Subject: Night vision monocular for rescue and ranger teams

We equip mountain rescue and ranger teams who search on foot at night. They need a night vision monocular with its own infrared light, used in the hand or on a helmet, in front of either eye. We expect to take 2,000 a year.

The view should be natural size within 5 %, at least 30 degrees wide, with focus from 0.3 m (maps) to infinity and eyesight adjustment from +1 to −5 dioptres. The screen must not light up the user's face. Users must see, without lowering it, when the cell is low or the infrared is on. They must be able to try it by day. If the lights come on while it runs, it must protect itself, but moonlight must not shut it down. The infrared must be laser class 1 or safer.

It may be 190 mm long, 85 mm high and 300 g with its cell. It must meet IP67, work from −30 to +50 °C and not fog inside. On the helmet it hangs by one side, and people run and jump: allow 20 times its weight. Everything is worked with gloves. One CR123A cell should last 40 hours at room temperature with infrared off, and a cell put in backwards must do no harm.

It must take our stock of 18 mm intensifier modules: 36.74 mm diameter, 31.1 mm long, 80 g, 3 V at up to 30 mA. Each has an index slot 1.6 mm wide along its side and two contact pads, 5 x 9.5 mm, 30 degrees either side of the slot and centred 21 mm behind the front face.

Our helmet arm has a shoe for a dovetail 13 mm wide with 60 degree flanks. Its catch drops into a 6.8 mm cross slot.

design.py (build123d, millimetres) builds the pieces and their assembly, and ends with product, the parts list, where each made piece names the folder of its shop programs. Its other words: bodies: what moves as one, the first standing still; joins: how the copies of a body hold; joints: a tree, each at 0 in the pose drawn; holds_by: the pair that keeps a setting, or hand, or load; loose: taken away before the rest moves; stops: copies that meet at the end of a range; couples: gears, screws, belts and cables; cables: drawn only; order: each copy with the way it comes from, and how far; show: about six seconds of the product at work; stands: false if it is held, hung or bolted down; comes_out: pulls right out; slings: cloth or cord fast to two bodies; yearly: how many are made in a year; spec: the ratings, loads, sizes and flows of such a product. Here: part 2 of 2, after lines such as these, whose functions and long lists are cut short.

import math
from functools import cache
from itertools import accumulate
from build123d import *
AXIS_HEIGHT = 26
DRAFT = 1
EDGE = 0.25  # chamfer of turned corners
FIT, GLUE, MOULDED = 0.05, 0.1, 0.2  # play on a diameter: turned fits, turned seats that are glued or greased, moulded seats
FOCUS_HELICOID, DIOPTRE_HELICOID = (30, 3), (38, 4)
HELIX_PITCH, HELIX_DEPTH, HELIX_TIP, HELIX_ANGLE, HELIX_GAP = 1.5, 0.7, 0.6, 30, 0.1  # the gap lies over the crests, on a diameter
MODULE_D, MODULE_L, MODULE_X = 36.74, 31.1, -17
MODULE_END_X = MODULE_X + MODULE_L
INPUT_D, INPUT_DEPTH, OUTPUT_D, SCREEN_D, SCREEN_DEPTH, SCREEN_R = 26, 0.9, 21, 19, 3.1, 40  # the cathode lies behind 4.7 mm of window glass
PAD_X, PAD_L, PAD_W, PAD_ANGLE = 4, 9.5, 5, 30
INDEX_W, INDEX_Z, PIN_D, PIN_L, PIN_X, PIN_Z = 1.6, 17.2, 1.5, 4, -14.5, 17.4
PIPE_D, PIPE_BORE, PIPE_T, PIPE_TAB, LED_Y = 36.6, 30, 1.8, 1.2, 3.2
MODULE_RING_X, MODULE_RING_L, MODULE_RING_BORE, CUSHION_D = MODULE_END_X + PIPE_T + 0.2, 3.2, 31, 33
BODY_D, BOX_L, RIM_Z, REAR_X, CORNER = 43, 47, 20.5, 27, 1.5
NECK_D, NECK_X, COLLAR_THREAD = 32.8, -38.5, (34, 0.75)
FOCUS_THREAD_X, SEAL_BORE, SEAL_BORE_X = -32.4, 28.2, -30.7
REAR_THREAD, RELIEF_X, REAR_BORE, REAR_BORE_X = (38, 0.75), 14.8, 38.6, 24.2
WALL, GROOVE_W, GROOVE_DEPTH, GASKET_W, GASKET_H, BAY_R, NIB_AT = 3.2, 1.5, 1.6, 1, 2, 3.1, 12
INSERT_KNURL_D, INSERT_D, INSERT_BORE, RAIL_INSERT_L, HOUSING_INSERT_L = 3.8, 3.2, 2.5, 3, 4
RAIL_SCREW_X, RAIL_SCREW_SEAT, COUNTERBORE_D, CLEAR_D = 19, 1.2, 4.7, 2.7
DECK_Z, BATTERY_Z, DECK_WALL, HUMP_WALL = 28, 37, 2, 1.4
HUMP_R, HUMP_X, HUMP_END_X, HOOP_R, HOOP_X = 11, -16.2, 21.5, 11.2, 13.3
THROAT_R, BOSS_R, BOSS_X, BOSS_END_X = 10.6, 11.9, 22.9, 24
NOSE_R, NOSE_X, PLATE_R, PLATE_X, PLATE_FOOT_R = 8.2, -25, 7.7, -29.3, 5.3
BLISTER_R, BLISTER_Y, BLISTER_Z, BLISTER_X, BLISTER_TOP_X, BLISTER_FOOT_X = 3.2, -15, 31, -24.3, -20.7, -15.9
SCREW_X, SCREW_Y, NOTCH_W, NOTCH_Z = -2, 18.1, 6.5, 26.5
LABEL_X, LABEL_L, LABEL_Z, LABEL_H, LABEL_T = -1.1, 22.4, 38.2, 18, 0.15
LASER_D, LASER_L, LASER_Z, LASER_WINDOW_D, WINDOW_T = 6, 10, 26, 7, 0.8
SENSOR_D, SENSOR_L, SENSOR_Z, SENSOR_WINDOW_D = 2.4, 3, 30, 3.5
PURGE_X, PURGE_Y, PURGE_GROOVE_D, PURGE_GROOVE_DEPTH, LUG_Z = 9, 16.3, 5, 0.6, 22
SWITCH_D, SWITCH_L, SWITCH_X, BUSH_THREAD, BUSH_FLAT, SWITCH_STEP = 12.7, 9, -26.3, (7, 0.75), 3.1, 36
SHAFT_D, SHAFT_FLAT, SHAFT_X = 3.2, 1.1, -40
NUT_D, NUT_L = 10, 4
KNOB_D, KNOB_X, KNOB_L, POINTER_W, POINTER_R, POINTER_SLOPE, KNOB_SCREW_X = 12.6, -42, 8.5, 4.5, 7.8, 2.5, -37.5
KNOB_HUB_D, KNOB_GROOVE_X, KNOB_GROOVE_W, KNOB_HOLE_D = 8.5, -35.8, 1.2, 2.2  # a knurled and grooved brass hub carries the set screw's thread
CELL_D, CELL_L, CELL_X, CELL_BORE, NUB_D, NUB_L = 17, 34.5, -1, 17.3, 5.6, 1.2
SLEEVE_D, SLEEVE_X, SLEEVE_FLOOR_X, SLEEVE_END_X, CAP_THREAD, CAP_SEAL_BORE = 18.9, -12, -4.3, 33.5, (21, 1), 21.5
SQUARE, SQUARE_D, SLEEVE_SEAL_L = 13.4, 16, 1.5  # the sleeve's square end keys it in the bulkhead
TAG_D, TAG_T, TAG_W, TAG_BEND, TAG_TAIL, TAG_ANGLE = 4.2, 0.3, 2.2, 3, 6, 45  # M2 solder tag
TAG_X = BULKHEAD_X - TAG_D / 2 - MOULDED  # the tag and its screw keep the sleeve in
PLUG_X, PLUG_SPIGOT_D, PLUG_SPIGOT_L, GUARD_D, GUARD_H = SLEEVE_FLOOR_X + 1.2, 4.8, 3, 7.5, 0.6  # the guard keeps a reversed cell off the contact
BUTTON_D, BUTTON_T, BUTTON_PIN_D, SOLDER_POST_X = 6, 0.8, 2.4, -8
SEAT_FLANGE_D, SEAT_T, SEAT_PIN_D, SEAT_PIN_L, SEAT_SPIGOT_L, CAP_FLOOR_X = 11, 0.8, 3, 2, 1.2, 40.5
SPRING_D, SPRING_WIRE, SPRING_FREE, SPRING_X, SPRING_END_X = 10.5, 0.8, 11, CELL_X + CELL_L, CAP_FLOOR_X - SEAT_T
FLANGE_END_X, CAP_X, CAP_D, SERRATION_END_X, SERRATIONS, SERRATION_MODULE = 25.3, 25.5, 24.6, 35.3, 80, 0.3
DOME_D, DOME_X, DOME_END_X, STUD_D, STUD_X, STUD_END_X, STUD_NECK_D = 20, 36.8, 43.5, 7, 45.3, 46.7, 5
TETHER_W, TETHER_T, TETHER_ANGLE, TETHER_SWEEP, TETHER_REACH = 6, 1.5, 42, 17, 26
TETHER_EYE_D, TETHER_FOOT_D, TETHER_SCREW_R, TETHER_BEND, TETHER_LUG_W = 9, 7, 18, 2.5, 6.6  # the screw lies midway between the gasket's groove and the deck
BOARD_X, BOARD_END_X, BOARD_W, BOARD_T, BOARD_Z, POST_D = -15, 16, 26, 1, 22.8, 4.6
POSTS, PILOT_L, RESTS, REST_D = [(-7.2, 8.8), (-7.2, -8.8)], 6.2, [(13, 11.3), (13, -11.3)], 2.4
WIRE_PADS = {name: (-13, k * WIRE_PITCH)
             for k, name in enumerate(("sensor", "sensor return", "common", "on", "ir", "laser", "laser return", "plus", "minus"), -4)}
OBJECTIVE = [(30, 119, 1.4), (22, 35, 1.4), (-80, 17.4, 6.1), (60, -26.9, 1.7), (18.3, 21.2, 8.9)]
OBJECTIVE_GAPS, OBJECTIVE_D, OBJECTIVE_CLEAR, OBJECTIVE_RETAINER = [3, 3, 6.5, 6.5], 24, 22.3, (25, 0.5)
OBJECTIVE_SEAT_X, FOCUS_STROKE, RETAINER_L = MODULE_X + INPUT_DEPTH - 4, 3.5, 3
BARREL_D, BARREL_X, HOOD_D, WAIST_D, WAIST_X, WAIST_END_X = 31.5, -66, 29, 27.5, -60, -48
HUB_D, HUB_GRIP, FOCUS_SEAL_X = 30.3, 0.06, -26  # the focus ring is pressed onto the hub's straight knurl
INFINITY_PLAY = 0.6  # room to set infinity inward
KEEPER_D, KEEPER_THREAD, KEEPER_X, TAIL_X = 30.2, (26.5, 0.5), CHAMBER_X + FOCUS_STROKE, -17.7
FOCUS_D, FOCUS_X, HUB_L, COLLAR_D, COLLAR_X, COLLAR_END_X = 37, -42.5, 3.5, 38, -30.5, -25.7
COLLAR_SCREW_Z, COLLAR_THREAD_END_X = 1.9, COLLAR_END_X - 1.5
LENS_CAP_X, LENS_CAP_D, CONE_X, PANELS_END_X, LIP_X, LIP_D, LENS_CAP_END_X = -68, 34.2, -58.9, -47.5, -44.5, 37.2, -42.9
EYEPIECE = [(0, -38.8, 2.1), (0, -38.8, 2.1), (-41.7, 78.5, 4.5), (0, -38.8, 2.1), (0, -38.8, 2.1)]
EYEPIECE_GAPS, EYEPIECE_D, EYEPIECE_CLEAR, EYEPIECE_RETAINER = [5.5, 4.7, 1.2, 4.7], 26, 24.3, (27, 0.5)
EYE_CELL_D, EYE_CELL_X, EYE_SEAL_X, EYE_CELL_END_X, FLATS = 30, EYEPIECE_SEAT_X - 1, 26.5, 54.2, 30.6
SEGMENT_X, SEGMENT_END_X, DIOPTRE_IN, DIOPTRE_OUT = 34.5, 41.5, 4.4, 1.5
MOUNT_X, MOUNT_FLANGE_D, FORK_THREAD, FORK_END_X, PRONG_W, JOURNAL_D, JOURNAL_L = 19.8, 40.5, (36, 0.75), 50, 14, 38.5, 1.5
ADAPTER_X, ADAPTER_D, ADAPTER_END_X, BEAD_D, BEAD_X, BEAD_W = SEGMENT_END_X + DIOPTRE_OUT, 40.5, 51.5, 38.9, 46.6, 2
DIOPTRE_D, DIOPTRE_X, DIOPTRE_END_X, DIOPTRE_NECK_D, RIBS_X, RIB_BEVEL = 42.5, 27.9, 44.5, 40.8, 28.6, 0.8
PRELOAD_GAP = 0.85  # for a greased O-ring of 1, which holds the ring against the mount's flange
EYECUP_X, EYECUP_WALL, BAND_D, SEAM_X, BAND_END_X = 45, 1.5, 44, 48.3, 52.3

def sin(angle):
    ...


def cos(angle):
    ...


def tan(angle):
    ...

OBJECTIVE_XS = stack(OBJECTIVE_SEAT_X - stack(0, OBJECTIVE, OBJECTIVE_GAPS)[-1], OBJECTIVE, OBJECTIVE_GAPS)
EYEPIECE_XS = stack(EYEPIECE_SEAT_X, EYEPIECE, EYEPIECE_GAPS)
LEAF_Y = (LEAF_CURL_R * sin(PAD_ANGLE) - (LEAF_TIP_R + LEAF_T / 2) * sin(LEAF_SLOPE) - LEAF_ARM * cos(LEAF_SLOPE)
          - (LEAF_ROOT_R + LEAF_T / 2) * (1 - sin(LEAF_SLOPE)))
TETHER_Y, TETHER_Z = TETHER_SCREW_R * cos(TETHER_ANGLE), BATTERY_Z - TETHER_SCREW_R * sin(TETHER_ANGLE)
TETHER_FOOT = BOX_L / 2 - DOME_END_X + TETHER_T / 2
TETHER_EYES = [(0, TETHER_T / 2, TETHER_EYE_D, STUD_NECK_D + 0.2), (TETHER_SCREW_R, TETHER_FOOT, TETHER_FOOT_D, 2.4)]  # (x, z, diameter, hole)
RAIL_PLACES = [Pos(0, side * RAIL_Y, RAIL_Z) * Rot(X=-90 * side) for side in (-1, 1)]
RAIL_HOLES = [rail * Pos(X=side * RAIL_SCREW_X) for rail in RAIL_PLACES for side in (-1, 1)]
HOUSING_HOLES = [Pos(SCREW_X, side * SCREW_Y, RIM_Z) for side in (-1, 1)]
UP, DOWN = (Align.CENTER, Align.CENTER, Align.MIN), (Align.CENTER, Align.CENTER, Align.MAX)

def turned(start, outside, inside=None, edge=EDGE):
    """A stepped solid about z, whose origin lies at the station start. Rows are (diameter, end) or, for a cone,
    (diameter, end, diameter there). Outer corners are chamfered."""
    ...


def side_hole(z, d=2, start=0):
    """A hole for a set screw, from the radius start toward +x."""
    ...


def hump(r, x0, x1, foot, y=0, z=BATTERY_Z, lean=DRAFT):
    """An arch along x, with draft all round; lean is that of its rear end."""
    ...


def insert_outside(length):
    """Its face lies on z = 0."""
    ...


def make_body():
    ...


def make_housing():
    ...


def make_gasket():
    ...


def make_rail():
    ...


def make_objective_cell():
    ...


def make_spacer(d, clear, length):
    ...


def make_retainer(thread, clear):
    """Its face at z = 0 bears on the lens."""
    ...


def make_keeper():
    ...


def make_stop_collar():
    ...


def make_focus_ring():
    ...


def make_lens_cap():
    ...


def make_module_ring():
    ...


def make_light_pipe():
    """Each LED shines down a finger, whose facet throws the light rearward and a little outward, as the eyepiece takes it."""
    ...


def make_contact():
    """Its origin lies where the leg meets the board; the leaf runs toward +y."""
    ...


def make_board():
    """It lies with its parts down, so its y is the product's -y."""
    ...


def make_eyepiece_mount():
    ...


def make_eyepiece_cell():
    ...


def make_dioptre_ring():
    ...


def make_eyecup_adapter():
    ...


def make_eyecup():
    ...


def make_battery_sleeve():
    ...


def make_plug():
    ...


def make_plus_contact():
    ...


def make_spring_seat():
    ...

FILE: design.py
def make_spring():
    return turned(SPRING_X, [(SPRING_D, SPRING_END_X)], [(SPRING_D - 2 * SPRING_WIRE, SPRING_END_X)], edge=0)

def battery_cap_turning():
    with BuildPart() as cap:
        add(turned(CAP_X, [(CAP_D, SERRATION_END_X), (CAP_D, DOME_X, DOME_D), (DOME_D, DOME_END_X), (STUD_NECK_D, STUD_X), (STUD_D, STUD_END_X - 0.7), (STUD_D, STUD_END_X, STUD_NECK_D)],
                   [(CAP_SEAL_BORE, FLANGE_END_X + 2.3), (CAP_THREAD[0], SLEEVE_END_X - 1.6), (CAP_THREAD[0] + 0.1, SLEEVE_END_X),
                    (CELL_BORE, CAP_FLOOR_X), (SEAT_PIN_D, CAP_FLOOR_X + SEAT_PIN_L + 1), (0, STUD_END_X)], edge=0))
        fillet(cap.edges().filter_by_position(Axis.Z, DOME_END_X - CAP_X - 0.1, DOME_END_X - CAP_X + 0.1).sort_by(SortBy.LENGTH)[-1], 1)
        chamfer(cap.faces().sort_by(Axis.Z)[0].edges(), EDGE)
    return cap.part


def make_battery_cap():
    with BuildPart() as cap:
        add(battery_cap_turning())
        with BuildSketch(), PolarLocations(SERRATION_MODULE * SERRATIONS / 2, SERRATIONS, 180 / SERRATIONS):
            Trapezoid(SERRATION_MODULE * (math.pi / 2 + 2.5 * tan(20)), 2.5 * SERRATION_MODULE, 70, rotation=90)
        extrude(amount=DOME_X - CAP_X, mode=Mode.SUBTRACT)
    return cap.part


def make_tether():
    """Its origin lies on the cap's end; the strap leaves along +x and returns to the housing at -z."""
    top, foot = TETHER_T / 2, TETHER_FOOT
    with BuildPart() as tether:
        with BuildSketch(Plane.XZ):
            with BuildLine() as line:
                Polyline((0, top), (TETHER_REACH, top), (TETHER_REACH, foot), (TETHER_SCREW_R, foot))
                fillet(line.vertices().group_by(Axis.X)[-1].sort_by(Axis.Y)[-1], TETHER_SWEEP)
                fillet(line.vertices().group_by(Axis.X)[-1].sort_by(Axis.Y)[0], TETHER_BEND)
                offset(amount=TETHER_T / 2)
            make_face()
        extrude(amount=TETHER_W / 2, both=True)
        for x, z, d, hole in TETHER_EYES:
            with Locations((x, 0, z)):
                Cylinder(d / 2, TETHER_T)
                Cylinder(hole / 2, TETHER_T, mode=Mode.SUBTRACT)
    return tether.part


def shaft_section():
    with BuildSketch() as section:
        Circle(SHAFT_D / 2)
        with Locations((0, SHAFT_FLAT)):
            Rectangle(2 * SHAFT_D, 1, align=(Align.CENTER, Align.MIN), mode=Mode.SUBTRACT)
    return section.sketch


def knob_hub_turning(bore):
    end = KNOB_X + KNOB_L
    return turned(SHAFT_X, [(KNOB_HUB_D, KNOB_GROOVE_X), (KNOB_HUB_D - 1, KNOB_GROOVE_X + KNOB_GROOVE_W), (KNOB_HUB_D, end)], [(bore, end)], edge=0)


def make_knob_hub():
    with BuildPart() as hub:
        add(knob_hub_turning(SHAFT_D + FIT))
        add(Rot(Z=90) * side_hole(KNOB_SCREW_X - SHAFT_X), mode=Mode.SUBTRACT)
    return hub.part


def make_knob():
    with BuildPart() as pointer:
        with BuildSketch(Plane.XY.offset(KNOB_L)):
            RectangleRounded(POINTER_W, POINTER_R, 0.8, align=(Align.CENTER, Align.MIN))
        extrude(amount=0.4 - KNOB_L, taper=DRAFT)
        with BuildSketch(Plane.YZ):
            Polygon((KNOB_D / 2 - 0.6, 0), (POINTER_R + 1, 0), (POINTER_R + 1, POINTER_SLOPE + 1.3), align=None)
        extrude(amount=POINTER_W, both=True, mode=Mode.SUBTRACT)
    with BuildPart() as knob:
        Cone(KNOB_D / 2 - KNOB_L * tan(DRAFT / 2), KNOB_D / 2, KNOB_L, align=UP)
        fillet(knob.faces().sort_by(Axis.Z)[0].edges(), 0.6)
        add(pointer.part)
        add(Pos(Z=SHAFT_X - KNOB_X) * knob_hub_turning(0), mode=Mode.SUBTRACT)  # moulded over its hub
        add(Rot(Z=90) * side_hole(KNOB_SCREW_X - KNOB_X, KNOB_HOLE_D), mode=Mode.SUBTRACT)
    return knob.part


# Bought parts

def make_lens(row, d, clear):
    """Its front seat lies on z = 0. A hollow face has a flat rim outside the clear diameter."""
    front, rear, thickness = row
    with BuildPart() as lens:
        with BuildSketch(Plane.XZ):
            with BuildLine():
                ends = []
                for radius, seat, out in ((front, 0, -1), (rear, thickness, 1)):
                    def at(r):
                        sag = math.sqrt(radius ** 2 - (clear / 2) ** 2) - math.sqrt(radius ** 2 - r ** 2) if radius else 0
                        return r, seat + sag * math.copysign(1, radius)
                    rim = d / 2 - EDGE if radius * out < 0 else clear / 2
                    bevel = [(d / 2 - EDGE, at(rim)[1]), (d / 2, at(rim)[1] - out * EDGE)]
                    if radius:
                        ThreePointArc(at(0), at(rim / 2), at(rim))
                    Polyline(*dict.fromkeys([at(rim if radius else 0), *bevel]))
                    ends.append((at(0), bevel[1]))
                for a, b in zip(*ends):
                    Line(a, b)
            make_face()
        revolve(axis=Axis.Z)
    return lens.part


def make_pad():
    with BuildPart() as pad:
        add(turned(0, [(MODULE_D, PAD_L)], [(MODULE_D - 0.6, PAD_L)], edge=0))
        Box(PAD_W, MODULE_D, PAD_L, align=(Align.CENTER, Align.MIN, Align.MIN), mode=Mode.INTERSECT)
    return pad.part


PAD_PLACES = [Rot(Z=side * PAD_ANGLE) * Pos(Z=PAD_X - PAD_L / 2 - MODULE_X) for side in (-1, 1)]


def make_module_case():
    with BuildPart() as case:
        add(turned(0, [(MODULE_D, MODULE_L)], [(INPUT_D, INPUT_DEPTH), (SCREEN_D, MODULE_L - 1), (OUTPUT_D, MODULE_L)], edge=0.3))
        with Locations((0, INDEX_Z + 1, 0)):
            Box(INDEX_W, 2, MODULE_L, align=UP, mode=Mode.SUBTRACT)
        add([place * make_pad() for place in PAD_PLACES], mode=Mode.SUBTRACT)
    return case.part

def make_module_tube():
    with BuildPart() as tube:
        Cylinder(SCREEN_D / 2, MODULE_L - INPUT_DEPTH - 1, align=UP)
        with Locations((0, 0, MODULE_L - INPUT_DEPTH - SCREEN_DEPTH + SCREEN_R)):
            Sphere(SCREEN_R, mode=Mode.SUBTRACT)
    return tube.part


def make_cell():
    return turned(0, [(NUB_D, NUB_L), (CELL_D, CELL_L)], edge=0.4)

LUGS = [(0, 3.5), (-3, -2), (3, -2)]  # the two poles are linked on the switch; only the three lugs that take leads are drawn


def make_switch_body():
    """Its shoulder lies on z = 0, with the bush toward -z."""
    bush = SWITCH_X - PLATE_X + NUT_L - 0.2
    with BuildPart() as switch:
        Cylinder(BUSH_THREAD[0] / 2, bush, align=DOWN)
        with Locations((0, BUSH_FLAT + 1, -0.8)):
            Box(SWITCH_D, 2, bush, align=DOWN, mode=Mode.SUBTRACT)
        Cylinder(SWITCH_D / 2, SWITCH_L, align=UP)
        Cylinder(SHAFT_D / 2 + 0.025, bush, align=DOWN, mode=Mode.SUBTRACT)
        with Locations(*[(x, y, SWITCH_L) for x, y in LUGS]):
            Box(1.2, 0.4, 3, align=UP)
    return switch.part


def make_switch_shaft():
    with BuildPart() as shaft:
        Cylinder(SHAFT_D / 2, SWITCH_X - KNOB_X - KNOB_L - 0.1, align=DOWN)
        extrude(shaft_section(), amount=SHAFT_X - SWITCH_X)
    return shaft.part


def make_switch_nut():
    with BuildPart() as nut:
        add(turned(0, [(NUT_D, NUT_L)], [(BUSH_THREAD[0], NUT_L)]))
        Box(NUT_D, 1.2, 1.6, mode=Mode.SUBTRACT)
    return nut.part


def make_leaded(d, length, lead):
    """The laser module or the phototransistor: a round body with two leads at its rear."""
    with BuildPart() as part:
        Cylinder(d / 2, length, align=UP)
        with Locations((0, 0, length)), GridLocations(d / 2, 0, 2, 1):
            Cylinder(0.2, lead, align=UP)
    return part.part


def make_window(d):
    return turned(0, [(d, WINDOW_T)], edge=0.1)


def make_label():
    """A blank laser warning label."""
    with BuildPart() as label:
        add(hump(HUMP_R + LABEL_T, HUMP_X, HUMP_END_X, DECK_Z))
        add(hump(HUMP_R, HUMP_X, HUMP_END_X, DECK_Z), mode=Mode.SUBTRACT)
        with BuildSketch(Plane.XZ), Locations((LABEL_X, LABEL_Z)):
            RectangleRounded(LABEL_L, LABEL_H, 1.5)
        extrude(amount=BODY_D, mode=Mode.INTERSECT)
    return label.part


def make_o_ring(bore, cord):
    with BuildPart() as ring:
        Torus((bore + cord) / 2, cord / 2)
    return ring.part


def make_screw(d, length, head_d, head_h, drive, tip=0.0):
    """Its head bears on z = 0. drive is "slot", "cross" or the width of a hexagon socket."""
    with BuildPart() as screw:
        if head_h:
            Cylinder(head_d / 2, head_h, align=UP)
            fillet(screw.faces().sort_by(Axis.Z)[-1].edges(), head_h * 0.6)
        add(Rot(X=180) * turned(0, [(d, length - (tip or d / 8)), (d, length, 0.4 if tip else d * 0.75)], edge=0))
        with BuildSketch(Plane.XY.offset(head_h)):
            if drive == "slot":
                Rectangle(head_d, 0.6)
            elif drive == "cross":
                Rectangle(head_d / 2, 0.5)
                Rectangle(0.5, head_d / 2)
            else:
                RegularPolygon(drive / 2, 6, major_radius=False)
        extrude(amount=-0.8, mode=Mode.SUBTRACT)
    return screw.part


def make_purge_screw():
    with BuildPart() as screw:
        add(make_screw(3, DECK_Z - LUG_Z, 6, 2.4, "cross"))
        add(turned(0, [(PURGE_GROOVE_D, PURGE_GROOVE_DEPTH)], [(3, PURGE_GROOVE_DEPTH)], edge=0), mode=Mode.SUBTRACT)
    return screw.part


def make_insert(length):
    with BuildPart() as insert:
        add(insert_outside(length))
        Hole(INSERT_BORE / 2)
    return insert.part


def make_tag():
    """Its ring lies on z = 0, and its tail rises along +x."""
    with BuildPart() as tag:
        Cylinder(TAG_D / 2, TAG_T, align=UP)
        Box(TAG_BEND, TAG_W, TAG_T, align=(Align.MIN, Align.CENTER, Align.MIN))
        with BuildSketch(Pos(TAG_BEND) * Rot(Y=-TAG_ANGLE)):
            RectangleRounded(TAG_TAIL, TAG_W, 0.5, align=(Align.MIN, Align.CENTER))
            with Locations((TAG_TAIL - TAG_W / 2, 0)):
                Circle(0.5, mode=Mode.SUBTRACT)
        extrude(amount=TAG_T)
        Hole(1.1)
    return tag.part


def at(x, y=0, z=0):
    return Pos(x, y, AXIS_HEIGHT + z)


def along(x, y=0, z=0):
    """Lays a piece's z along the optical axis, with its y upward."""
    return at(x, y, z) * Location(Plane.YZ)


if __name__ == "__main__":
    tag_place = at(TAG_X, 0, BATTERY_Z - SQUARE / 2) * Rot(Z=180 - TAG_ANGLE) * Rot(X=180)
    rail, contact, pad = make_rail(), make_contact(), make_pad()
    rail_screw, housing_screw = make_screw(2.5, 4, 4.5, 1.6, "slot"), make_screw(2.5, 10, 4.7, 1.4, 1.5)
    tapping_screw = make_screw(2.2, 6.5, 4.2, 1.8, "cross", 1.75)
    objective = [along(x) * make_lens(row, OBJECTIVE_D, OBJECTIVE_CLEAR) for x, row in zip(OBJECTIVE_XS[::2], OBJECTIVE)]
    eyepiece = [along(x) * make_lens(row, EYEPIECE_D, EYEPIECE_CLEAR) for x, row in zip(EYEPIECE_XS[::2], EYEPIECE)]
    objective_spacers = [along(x) * make_spacer(OBJECTIVE_D, OBJECTIVE_CLEAR, gap) for x, gap in zip(OBJECTIVE_XS[1::2], OBJECTIVE_GAPS)]
    eyepiece_spacers = [along(x) * make_spacer(EYEPIECE_D, EYEPIECE_CLEAR, gap) for x, gap in zip(EYEPIECE_XS[1::2], EYEPIECE_GAPS)]
    assembly = Compound(children=[
        at(0) * make_body(),  # Body-1
        at(0) * make_housing(),  # Housing-1
        at(0, 0, RIM_Z + GROOVE_DEPTH - GASKET_H) * make_gasket(),  # Gasket-1
        *[at(0) * place * make_insert(HOUSING_INSERT_L) for place in HOUSING_HOLES],  # Housing insert
        *[at(SCREW_X, side * SCREW_Y, NOTCH_Z) * housing_screw for side in (-1, 1)],  # Housing screw
        *[at(0) * place * rail for place in RAIL_PLACES],  # Rail
        *[at(0) * place * make_insert(RAIL_INSERT_L) for place in RAIL_HOLES],  # Rail insert
        *[at(0) * place * Pos(Z=RAIL_SCREW_SEAT) * Rot(Z=turn) * rail_screw for place, turn in zip(RAIL_HOLES, (55, 0, 0, 0))],  # Rail screw
        at(PIN_X, 0, PIN_Z) * turned(0, [(PIN_D, PIN_L)], edge=0.15),  # Index pin-1
        along(COLLAR_X) * make_stop_collar(),  # Stop collar-1
        at(COLLAR_X + COLLAR_SCREW_Z, COLLAR_THREAD[0] / 2 + 2) * Rot(X=-90) * make_screw(2, 2, 0, 0, 0.9),  # Collar screw-1
        along(BARREL_X) * make_objective_cell(),  # Objective cell-1
        objective[0],  # Objective lens A-1
        objective[1],  # Objective lens B-1
        objective[2],  # Objective lens C-1
        objective[3],  # Objective lens D-1
        objective[4],  # Objective lens E-1
        *objective_spacers[:2],  # Short objective spacer
        *objective_spacers[2:],  # Long objective spacer
        along(OBJECTIVE_XS[0]) * Rot(X=180) * make_retainer(OBJECTIVE_RETAINER, OBJECTIVE_CLEAR),  # Objective retainer-1
        along(FOCUS_SEAL_X) * make_o_ring(25.5, 1.5),  # Objective O-ring-1
        along(KEEPER_X) * make_keeper(),  # Keeper-1
        along(FOCUS_X) * make_focus_ring(),  # Focus ring-1
        along(LENS_CAP_X) * make_lens_cap(),  # Lens cap-1
        along(MODULE_X) * make_module_case(),  # Intensifier case-1
        along(MODULE_X + INPUT_DEPTH) * make_module_tube(),  # Intensifier tube-1
        *[along(MODULE_X) * place * pad for place in PAD_PLACES],  # Intensifier pad
        along(MODULE_END_X) * make_light_pipe(),  # Light pipe-1
        along(MODULE_END_X + PIPE_T + 0.4) * make_o_ring(CUSHION_D, 1),  # Cushion O-ring-1
        along(MODULE_RING_X) * make_module_ring(),  # Module ring-1
        along(MOUNT_X) * make_eyepiece_mount(),  # Eyepiece mount-1
        along(REAR_BORE_X + 0.9) * make_o_ring(37, 1),  # Mount O-ring-1
        along(EYE_CELL_X) * make_eyepiece_cell(),  # Eyepiece cell-1
        *eyepiece[:2] + eyepiece[3:],  # Eyepiece lens
        eyepiece[2],  # Eyepiece flint lens-1
        eyepiece_spacers[0],  # Long eyepiece spacer-1
        *eyepiece_spacers[1::2],  # Middle eyepiece spacer
        eyepiece_spacers[2],  # Short eyepiece spacer-1
        along(EYEPIECE_XS[-1]) * make_retainer(EYEPIECE_RETAINER, EYEPIECE_CLEAR),  # Eyepiece retainer-1
        along(EYE_SEAL_X) * make_o_ring(28.3, 1),  # Eyepiece O-ring-1
        along(DIOPTRE_X) * make_dioptre_ring(),  # Dioptre ring-1
        along(DIOPTRE_END_X + PRELOAD_GAP / 2) * make_o_ring(JOURNAL_D, 1),  # Dioptre O-ring-1
        along(ADAPTER_X) * make_eyecup_adapter(),  # Eyecup adapter-1
        along(EYECUP_X) * make_eyecup(),  # Eyecup-1
        at(0, 0, BOARD_Z + BOARD_T) * Rot(X=180) * make_board(),  # Board-1
        *[at(x, y, BOARD_Z) * Rot(X=180) * tapping_screw for x, y in POSTS],  # Board screw
        *[at(PAD_X, side * LEAF_Y, BOARD_Z) * Rot(Z=90 - 90 * side) * contact for side in (1, -1)],  # Module contact
        along(SWITCH_X, z=BATTERY_Z) * make_switch_body(),  # Switch body-1
        along(SWITCH_X, z=BATTERY_Z) * make_switch_shaft(),  # Switch shaft-1
        along(SWITCH_X - 0.4, z=BATTERY_Z) * make_o_ring(7, 1),  # Switch O-ring-1
        along(PLATE_X - NUT_L, z=BATTERY_Z) * make_switch_nut(),  # Switch nut-1
        along(KNOB_X, z=BATTERY_Z) * make_knob(),  # Knob-1
        along(SHAFT_X, z=BATTERY_Z) * make_knob_hub(),  # Knob hub-1
        at(KNOB_SCREW_X, 0, BATTERY_Z + SHAFT_FLAT + 5) * make_screw(2, 5, 0, 0, 0.9),  # Knob screw-1
        along(PLATE_X + WINDOW_T + 0.2, z=LASER_Z) * make_leaded(LASER_D, LASER_L, 2),  # Laser-1
        along(PLATE_X, z=LASER_Z) * make_window(LASER_WINDOW_D),  # Laser window-1
        along(BLISTER_X + WINDOW_T + 0.3, BLISTER_Y, SENSOR_Z) * make_leaded(SENSOR_D, SENSOR_L, 0.7),  # Sensor-1
        along(BLISTER_X + 0.2, BLISTER_Y, SENSOR_Z) * make_window(SENSOR_WINDOW_D),  # Sensor window-1
        along(SLEEVE_X, z=BATTERY_Z) * make_battery_sleeve(),  # Battery sleeve-1
        along(BOSS_END_X - SLEEVE_SEAL_L / 2, z=BATTERY_Z) * make_o_ring(18.7, 1),  # Sleeve O-ring-1
        tag_place * make_tag(),  # Solder tag-1
        tag_place * Pos(Z=TAG_T) * make_screw(2, 4, 4, 1.6, "cross"),  # Tag screw-1
        along(PLUG_X - PLUG_SPIGOT_L, z=BATTERY_Z) * make_plug(),  # Insulating plug-1
        along(SOLDER_POST_X, z=BATTERY_Z) * make_plus_contact(),  # Plus contact-1
        along(CELL_X, z=BATTERY_Z) * make_cell(),  # Cell-1
        along(FLANGE_END_X + 1.3, z=BATTERY_Z) * make_o_ring(19.8, 1),  # Cap O-ring-1
        along(CAP_X, z=BATTERY_Z) * make_battery_cap(),  # Battery cap-1
        along(SPRING_END_X - SEAT_SPIGOT_L, z=BATTERY_Z) * make_spring_seat(),  # Spring seat-1
        along(SPRING_X, z=BATTERY_Z) * make_spring(),  # Battery spring-1
        along(DOME_END_X, z=BATTERY_Z) * Rot(Z=-TETHER_ANGLE) * make_tether(),  # Tether-1
        along(BOX_L / 2 + TETHER_T, TETHER_Y, TETHER_Z) * tapping_screw,  # Tether screw-1
        at(PURGE_X, PURGE_Y, DECK_Z) * make_purge_screw(),  # Purge screw-1
        at(PURGE_X, PURGE_Y, DECK_Z + PURGE_GROOVE_DEPTH / 2) * make_o_ring(3, 0.8),  # Purge O-ring-1
        at(0) * make_label(),  # Label-1
    ])


ALU, PBT, RUBBER, BRASS, STAINLESS = "aluminium 6061-T6", "PBT-GF30", "rubber EPDM", "brass C360", "stainless steel 304"
BLACK, PLASTIC, SOFT = "#26272b anodised aluminium", "#2b2c30 plastic", "#303034 rubber"


def thread(male, size, x0, x1, origin):
    """A thread between two stations, on a piece whose origin lies at the station origin."""
    return {"male": male, "d": size[0], "pitch": size[1], "from": [0, 0, x0 - origin], "to": [0, 0, x1 - origin]}


def made(material, finish, *threads, **more):
    return {"material": material, "finish": finish, **({"threads": list(threads)} if threads else {}), **more}


def bought(name, material, finish, grams, **more):
    return {"bought": name, "material": material, "finish": finish, "grams": grams, **more}


def stainless(name):
    return {"bought": name, "material": STAINLESS, "finish": "blackened steel"}


def lens(name, grams):
    return bought(f"coated glass lens, {name}", "glass", "clear glass", grams)


def insert(length):
    return bought(f"moulded-in brass insert M2.5 x {length}, knurled and grooved", "brass", "brass", 0.04 * length, threads=[thread(False, (INSERT_BORE, 0.45), 0, -length, 0)])


def on_body(t):
    return {**t, "from": t["from"][::-1], "to": t["to"][::-1]}


def put(*copies, way=None, travel=60, **more):
    return {"put": [name if name[0] == "@" or name[-1].isdigit() else name + "-1" for name in copies], **({"from": way, "travel": travel} if way else {}), **more}


def wire(pad, *points):
    """A lead from its hole in the board, through points (x, y, height) with their directions."""
    start = (*WIRE_PADS[pad], BOARD_Z + BOARD_T, [0, 0, 1])
    return {"d": 0.6, "finish": "red plastic", "through": [["frame", [x, y, AXIS_HEIGHT + z], way] for x, y, z, way in (start, *points)]}


FRONT, REAR, TOP, BELOW, NEAR, FAR = [-1, 0, 0], [1, 0, 0], [0, 0, 1], [0, 0, -1], [0, -1, 0], [0, 1, 0]
INTENSIFIER = "image intensifier module, 18 mm, 36.74 x 31.1, 3 V 30 mA"
SWITCH = "sealed miniature rotary switch, 2 poles, 3 positions with detent and stops, M7 bush, 0.2 A"
FOCUS_LEAD, LEAD = FOCUS_HELICOID[1] * HELIX_PITCH, DIOPTRE_HELICOID[1] * HELIX_PITCH
FOCUS_TURN, DIOPTRE_RANGE = 360 * FOCUS_STROKE / FOCUS_LEAD, [-360 * DIOPTRE_OUT / LEAD, 360 * DIOPTRE_IN / LEAD]
TAG_DROP = (TAG_TAIL - TAG_W / 2) * sin(TAG_ANGLE)
TAG_EYE = TAG_BEND + TAG_DROP / tan(TAG_ANGLE)
CAP_TRAVEL = SLEEVE_END_X - CAP_X + 4  # clear of the sleeve and the cell, with the tether still slack
INSERT_COPIES = ["Housing insert-1", "Housing insert-2", *[f"Rail insert-{k}" for k in (1, 2, 3, 4)]]
OBJECTIVE_STACK = ["Objective lens E-1", "Long objective spacer-2", "Objective lens D-1", "Long objective spacer-1", "Objective lens C-1",
                   "Short objective spacer-2", "Objective lens B-1", "Short objective spacer-1", "Objective lens A-1", "Objective retainer-1"]

EYEPIECE_STACK = ["Eyepiece lens-1", "Long eyepiece spacer-1", "Eyepiece lens-2", "Middle eyepiece spacer-1", "Eyepiece flint lens-1",
                  "Short eyepiece spacer-1", "Eyepiece lens-3", "Middle eyepiece spacer-2", "Eyepiece lens-4", "Eyepiece retainer-1"]

MADE = {
    "Body": made(PBT, PLASTIC, *map(on_body, [thread(True, COLLAR_THREAD, COLLAR_X + INFINITY_PLAY, COLLAR_END_X - 1, 0),
                                              thread(False, REAR_THREAD, MODULE_RING_X, REAR_BORE_X, 0)])),
    "Housing": made(PBT, "#202126 plastic"),
    "Gasket": made(RUBBER, SOFT),
    "Rail": made(ALU, "#37433f anodised aluminium"),
    "Stop collar": made(ALU, BLACK, thread(False, COLLAR_THREAD, COLLAR_X, COLLAR_THREAD_END_X, COLLAR_X)),
    "Objective cell": made(ALU, BLACK, thread(True, KEEPER_THREAD, KEEPER_X + 1, TAIL_X, BARREL_X),
                           thread(False, OBJECTIVE_RETAINER, OBJECTIVE_XS[0] - RETAINER_L - 0.5, OBJECTIVE_XS[0], BARREL_X)),
    "Short objective spacer": made(ALU, BLACK),
    "Long objective spacer": made(ALU, BLACK),
    "Objective retainer": made(ALU, BLACK, thread(True, OBJECTIVE_RETAINER, 0, RETAINER_L, 0)),
    "Keeper": made(ALU, BLACK, thread(False, KEEPER_THREAD, KEEPER_X, TAIL_X, KEEPER_X)),
    "Focus ring": made(PBT, PLASTIC),
    "Lens cap": made(RUBBER, "#393836 rubber"),
    "Light pipe": made("acrylic", "clear"),
    "Module ring": made(ALU, BLACK, thread(True, REAR_THREAD, 0, MODULE_RING_L, 0)),
    "Eyepiece mount": made(ALU, BLACK, thread(True, REAR_THREAD, MOUNT_X, REAR_BORE_X + 0.1, MOUNT_X), thread(True, FORK_THREAD, EYECUP_X, FORK_END_X, MOUNT_X)),
    "Eyepiece cell": made(ALU, BLACK, thread(False, EYEPIECE_RETAINER, EYEPIECE_XS[-1], EYE_CELL_END_X, EYE_CELL_X)),
    "Long eyepiece spacer": made(ALU, BLACK),
    "Middle eyepiece spacer": made(ALU, BLACK),
    "Short eyepiece spacer": made(ALU, BLACK),
    "Eyepiece retainer": made(ALU, BLACK, thread(True, EYEPIECE_RETAINER, 0, RETAINER_L, 0)),
    "Dioptre ring": made(PBT, PLASTIC),
    "Eyecup adapter": made(ALU, BLACK, thread(False, FORK_THREAD, EYECUP_X, FORK_END_X - 1.2, ADAPTER_X)),
    "Eyecup": made(RUBBER, "#3a3b42 rubber"),
    "Board": made("FR4", "green"),
    "Module contact": made("phosphor bronze", "gold", flexible=True),
    "Knob": made(PBT, PLASTIC),
    "Knob hub": made(BRASS, "brass"),
    "Battery sleeve": made(ALU, "nickel", thread(True, CAP_THREAD, FLANGE_END_X + 2.1, SLEEVE_END_X, SLEEVE_X)),
    "Insulating plug": made("PC", "black plastic"),
    "Spring seat": made(BRASS, "nickel"),
    "Battery spring": made("spring steel", "nickel"),
    "Battery cap": made(ALU, "nickel", thread(False, CAP_THREAD, FLANGE_END_X + 2.3, SLEEVE_END_X - 1.6, CAP_X)),
    "Plus contact": made(BRASS, "nickel"),
    "Tether": made(RUBBER, SOFT),
}

product = {
    "name": "Night vision monocular",
    "yearly": 2000,
    "pieces": {
        **{name: {"folder": name.lower().replace(" ", "_"), **piece} for name, piece in MADE.items()},
        "Housing insert": insert(HOUSING_INSERT_L),
        "Rail insert": insert(RAIL_INSERT_L),
        "Housing screw": stainless("ISO7380 M2.5x10"),
        "Rail screw": bought("slotted cheese head screw DIN 84 M2.5 x 4", STAINLESS, "blackened steel", 0.3, threads=[thread(True, (2.5, 0.45), 0, -4, 0)]),
        "Index pin": {"bought": "ISO2338 1.5x4"},
        "Collar screw": stainless("ISO4026 M2x2"),
        "Tag screw": {"bought": "ISO7045 M2x4"},
        "Solder tag": bought("solder tag M2, tail bent up 45 deg", "brass, tinned", "tinned", 0.06),
        "Knob screw": stainless("ISO4026 M2x5"),
        "Board screw": {"bought": "TAPPING 2.2x6.5"},
        "Tether screw": stainless("TAPPING 2.2x6.5"),
        "Purge screw": bought("sealing pan head screw M3 x 6, grooved for an O-ring", STAINLESS, "blackened steel", 0.7, threads=[thread(True, (3, 0.5), 0, LUG_Z - DECK_Z, 0)]),
        "Objective O-ring": {"bought": "ORING 25.5x1.5"},
        "Cushion O-ring": {"bought": "ORING 33x1", "material": "silicone"},
        "Mount O-ring": {"bought": "ORING 37x1"},
        "Eyepiece O-ring": {"bought": "ORING 28.3x1"},
        "Dioptre O-ring": {"bought": "ORING 38.5x1", "material": "silicone"},
        "Sleeve O-ring": {"bought": "ORING 18.7x1"},
        "Switch O-ring": {"bought": "ORING 7x1"},
        "Cap O-ring": {"bought": "ORING 19.8x1"},
        "Purge O-ring": {"bought": "ORING 3x0.8"},
        "Objective lens A": lens("N-LASF44, meniscus 24 mm, R30 / R119", 4.2),
        "Objective lens B": lens("N-LASF44, meniscus 24 mm, R22 / R35", 3.8),
        "Objective lens C": lens("N-SF57, biconcave 24 mm, R80 / R17.4", 6.5),
        "Objective lens D": lens("N-LASF44, biconvex 24 mm, R60 / R26.9", 6.4),
        "Objective lens E": lens("achromat 24 mm, N-LAK33 biconvex R18.3 / R63, 6.7 thick, cemented to N-SF57 biconcave R63 / R21.2", 15.9),
        "Eyepiece lens": lens("plano-convex 26 mm, R38.8", 5.8),
        "Eyepiece flint lens": lens("biconcave 26 mm, R41.7 / R78.5", 6.7),
        "Intensifier case": bought(INTENSIFIER, "potted plastic case", "black plastic", 50),
        "Intensifier tube": bought(INTENSIFIER, "glass", "#7ddc6a glass", 29),
        "Intensifier pad": bought(INTENSIFIER, "brass", "gold", 0.1),
        "Switch body": bought(SWITCH, "brass", "nickel", 4, threads=[thread(True, BUSH_THREAD, SWITCH_X - 1, PLATE_X - NUT_L + 0.2, SWITCH_X)]),
        "Switch shaft": bought(SWITCH, "stainless steel 303", "stainless steel", 0.8),
        "Switch nut": bought("slotted round panel nut M7x0.75, 10 wide, 4 thick", "brass", "blackened steel", 1.3, threads=[thread(False, BUSH_THREAD, 0, NUT_L, 0)]),
        "Laser": bought("infrared laser module 850 nm, class 1, 6 x 10, 3 V 25 mA with driver", "brass", "brass", 1.5),
        "Laser window": bought("glass window 7 x 0.8", "glass", "clear glass", 0.1),
        "Sensor": bought("phototransistor, 2.4 mm, leaded, 3 uA per lux", "epoxy", "clear", 0.05),
        "Sensor window": bought("glass window 3.5 x 0.8", "glass", "clear glass", 0.02),
        "Cell": bought("lithium cell CR123A, 3 V, 1.5 Ah", "nickel steel can with filling", "steel", 17),
        "Label": bought("self-adhesive polyester laser warning label 22 x 22", "PET", "white plastic", 0.1),
    },
    "bodies": {
        "frame": ["Body-1"],
        "objective": ["Objective cell-1", *OBJECTIVE_STACK, "Objective O-ring-1", "Keeper-1", "Focus ring-1"],
        "lens cap": ["Lens cap-1"],
        "dioptre ring": ["Dioptre ring-1"],
        "eyepiece": ["Eyepiece cell-1", *EYEPIECE_STACK, "Eyepiece O-ring-1"],
        "knob": ["Knob-1", "Knob hub-1", "Knob screw-1", "Switch shaft-1"],
        "battery cap": ["Battery cap-1", "Spring seat-1", "Battery spring-1"],
    },
    "joins": [
        *[["Body-1", name, "overmould"] for name in INSERT_COPIES],
        ["Knob-1", "Knob hub-1", "overmould"],
        ["Focus ring-1", "Objective cell-1", "press"],
        ["Index pin-1", "Body-1", "glue"],
        # A bead of sealant round each outermost lens closes the dry room.
        ["Objective lens A-1", "Objective cell-1", "glue"],
        ["Eyepiece lens-4", "Eyepiece cell-1", "glue"],
        ["Eyecup-1", "Eyecup adapter-1", "snap"],
        *[[f"Module contact-{k}", "Board-1", "solder"] for k in (1, 2)],
        *[[f"{name}-1", "Housing-1", "glue"] for name in ("Laser", "Laser window", "Sensor", "Sensor window", "Label")],
        ["Insulating plug-1", "Battery sleeve-1", "glue"],
        ["Plus contact-1", "Insulating plug-1", "glue"],
        ["Battery spring-1", "Spring seat-1", "solder"],
        ["Spring seat-1", "Battery cap-1", "press"],
    ],
    "joints": [
        {"name": "focus", "type": "screw", "on": "frame", "moves": "objective", "at": [FOCUS_THREAD_X, 0, AXIS_HEIGHT], "axis": FRONT,
         "pitch": FOCUS_LEAD, "range": [0, FOCUS_TURN], "holds_by": ["Objective O-ring-1", "Body-1"]},
        {"name": "uncap", "type": "slide", "on": "objective", "moves": "lens cap", "at": [CONE_X, 0, AXIS_HEIGHT], "axis": FRONT, "range": [0, 35], "loose": True},
        {"name": "dioptre", "type": "hinge", "on": "frame", "moves": "dioptre ring", "at": [SEGMENT_X, 0, AXIS_HEIGHT], "axis": REAR,
         "range": DIOPTRE_RANGE, "holds_by": ["Dioptre O-ring-1", "Dioptre ring-1"]},
        {"name": "eyepiece", "type": "slide", "on": "frame", "moves": "eyepiece", "at": [EYE_SEAL_X, 0, AXIS_HEIGHT], "axis": REAR,
         "range": [-DIOPTRE_IN, DIOPTRE_OUT], "holds_by": ["Eyepiece O-ring-1", "Eyepiece mount-1"]},
        {"name": "switch", "type": "hinge", "on": "frame", "moves": "knob", "at": [PLATE_X, 0, AXIS_HEIGHT + BATTERY_Z], "axis": REAR,
         "range": [0, 2 * SWITCH_STEP], "holds_by": ["Switch shaft-1", "Switch body-1"]},
        {"name": "battery", "type": "screw", "on": "frame", "moves": "battery cap", "at": [SLEEVE_END_X, 0, AXIS_HEIGHT + BATTERY_Z], "axis": REAR,
         "pitch": CAP_THREAD[1], "range": [0, 360 * CAP_TRAVEL / CAP_THREAD[1]], "comes_out": True},
    ],
    "stops": [
        {"joint": "focus", "at": 0, "between": ["Focus ring-1", "Stop collar-1"]},
        {"joint": "focus", "at": FOCUS_TURN, "between": ["Keeper-1", "Body-1"]},
        {"joint": "eyepiece", "at": -DIOPTRE_IN, "between": ["Eyepiece cell-1", "Eyepiece mount-1"]},
        {"joint": "eyepiece", "at": DIOPTRE_OUT, "between": ["Eyepiece cell-1", "Eyecup adapter-1"]},
        {"joint": "battery", "at": 0, "between": ["Battery cap-1", "Battery sleeve-1"]},
    ],
    "couples": [{"follows": "eyepiece", "drive": "dioptre", "ratio": -LEAD / 360, "starts": DIOPTRE_HELICOID[1], "between": ["Eyepiece cell-1", "Dioptre ring-1"]}],
    "slings": [["Tether-1", "frame", "battery cap"]],
    "cables": [
        wire("plus", (SLEEVE_X - 2, 1, BATTERY_Z - 8, [0, -0.5, 1]), (SLEEVE_X, 0, BATTERY_Z, REAR), (SOLDER_POST_X, 0, BATTERY_Z, REAR)),
        wire("minus", (TAG_X - TAG_EYE * cos(TAG_ANGLE), TAG_EYE * sin(TAG_ANGLE), BATTERY_Z - SQUARE / 2 - TAG_DROP, [0, -1, 1])),
        *[wire(pad, (SWITCH_X + SWITCH_L + 3, y, BATTERY_Z + z, FRONT)) for pad, (y, z) in zip(("on", "common", "ir"), LUGS)],
        *[wire(pad, (PLATE_X + WINDOW_T + LASER_L + 2.2, side * LASER_D / 4, LASER_Z, FRONT)) for pad, side in (("laser", -1), ("laser return", 1))],
        *[wire(pad, (BLISTER_X + 4.8, BLISTER_Y + side * SENSOR_D / 4, DECK_Z - 2, TOP), (BLISTER_X + 4.8, BLISTER_Y + side * SENSOR_D / 4, SENSOR_Z, TOP))
          for pad, side in (("sensor", -1), ("sensor return", 1))],
    ],
    "order": [
        put(*INSERT_COPIES),  # on their pins in the mould
        put("Body", way=TOP),
        put("Index pin", way=TOP),
        put("Stop collar", way=FRONT),
        {"group": "objective", "steps": [put("Objective cell"), *[put(name, way=FRONT) for name in OBJECTIVE_STACK],
                                         put("Focus ring", way=REAR), put("Objective O-ring", way=REAR)]},
        put("@objective", way=FRONT, travel=30, lead=FOCUS_LEAD, at=[0, 0, AXIS_HEIGHT]),
        put("Keeper", way=REAR),
        put("Intensifier case", "Intensifier tube", "Intensifier pad-1", "Intensifier pad-2", way=REAR),
        *[put(name, way=REAR) for name in ("Light pipe", "Cushion O-ring", "Module ring")],
        {"group": "mount", "steps": [put("Eyepiece mount"), put("Mount O-ring", way=FRONT)]},
        put("@mount", way=REAR),
        {"group": "eyepiece", "steps": [put("Eyepiece cell"), *[put(name, way=REAR) for name in EYEPIECE_STACK], put("Eyepiece O-ring", way=FRONT)]},
        put("@eyepiece", way=REAR),
        put("Dioptre ring", way=REAR, travel=30, lead=LEAD, at=[0, 0, AXIS_HEIGHT]),
        {"group": "adapter", "steps": [put("Eyecup adapter"), put("Dioptre O-ring", way=FRONT)]},
        put("@adapter", way=REAR),
        {"group": "board", "steps": [put("Board"), put("Module contact-1", "Module contact-2", way=BELOW)]},
        {"group": "sleeve", "steps": [  # the plus contact and the tag have their leads soldered on before they are fitted
            put("Battery sleeve"), *[put(name, way=REAR) for name in ("Insulating plug", "Plus contact", "Cap O-ring")], put("Sleeve O-ring", way=FRONT)]},
        {"group": "knob", "steps": [put("Knob hub"), put("Knob", way=FRONT)]},  # in the mould
        {"group": "housing", "steps": [  # wired and tested as a unit; no lead runs to the body
            put("Housing"), put("Switch O-ring", way=REAR, travel=80), put("Switch body", "Switch shaft", way=REAR, travel=80),
            put("Laser", "Sensor", way=FRONT), put("Laser window", "Sensor window", "Switch nut", way=FRONT),
            put("@knob", way=FRONT), put("Knob screw", way=TOP), put("@sleeve", way=REAR),
            *[put(name, way=BELOW) for name in ("Solder tag", "Tag screw", "@board", "Board screw-1", "Board screw-2", "Gasket")]]},
        put("@housing", way=TOP),
        put("Housing screw-1", "Housing screw-2", "Purge O-ring", way=TOP),
        put("Purge screw", way=TOP),
        put("Cell", way=REAR),
        {"group": "cap", "steps": [put("Battery cap"), put("Spring seat", way=FRONT), put("Battery spring", way=FRONT)]},
        put("@cap", way=REAR),
        put("Collar screw", way=FAR),  # locked once infinity is set
        put("Tether", way=REAR),
        put("Tether screw", path=[[7, 0, 0], [0, 30, 0]]),  # driven straight in while the strap is bent aside
        put("Rail-1", "Label", way=NEAR), put("Rail screw-1", "Rail screw-2", way=NEAR),
        put("Rail-2", way=FAR), put("Rail screw-3", "Rail screw-4", way=FAR),
        put("Eyecup", way=REAR),
        put("Lens cap", way=FRONT),
    ],
    "show": [
        {"move": {"uncap": 35}, "seconds": 1},
        {"move": {"switch": SWITCH_STEP}, "seconds": 0.5},
        {"light": True, "seconds": 0.5},
        {"move": {"dioptre": DIOPTRE_RANGE[1] * 0.7}, "seconds": 1.5},
        {"move": {"focus": FOCUS_TURN * 0.6}, "seconds": 2},
        {"move": {"switch": 2 * SWITCH_STEP}, "seconds": 0.5},
    ],
    "stands": False,
    "spec": {"grams": 300, "volts": 3, "watts": 0.1, "ip": 67, "run_hours": 40},
}
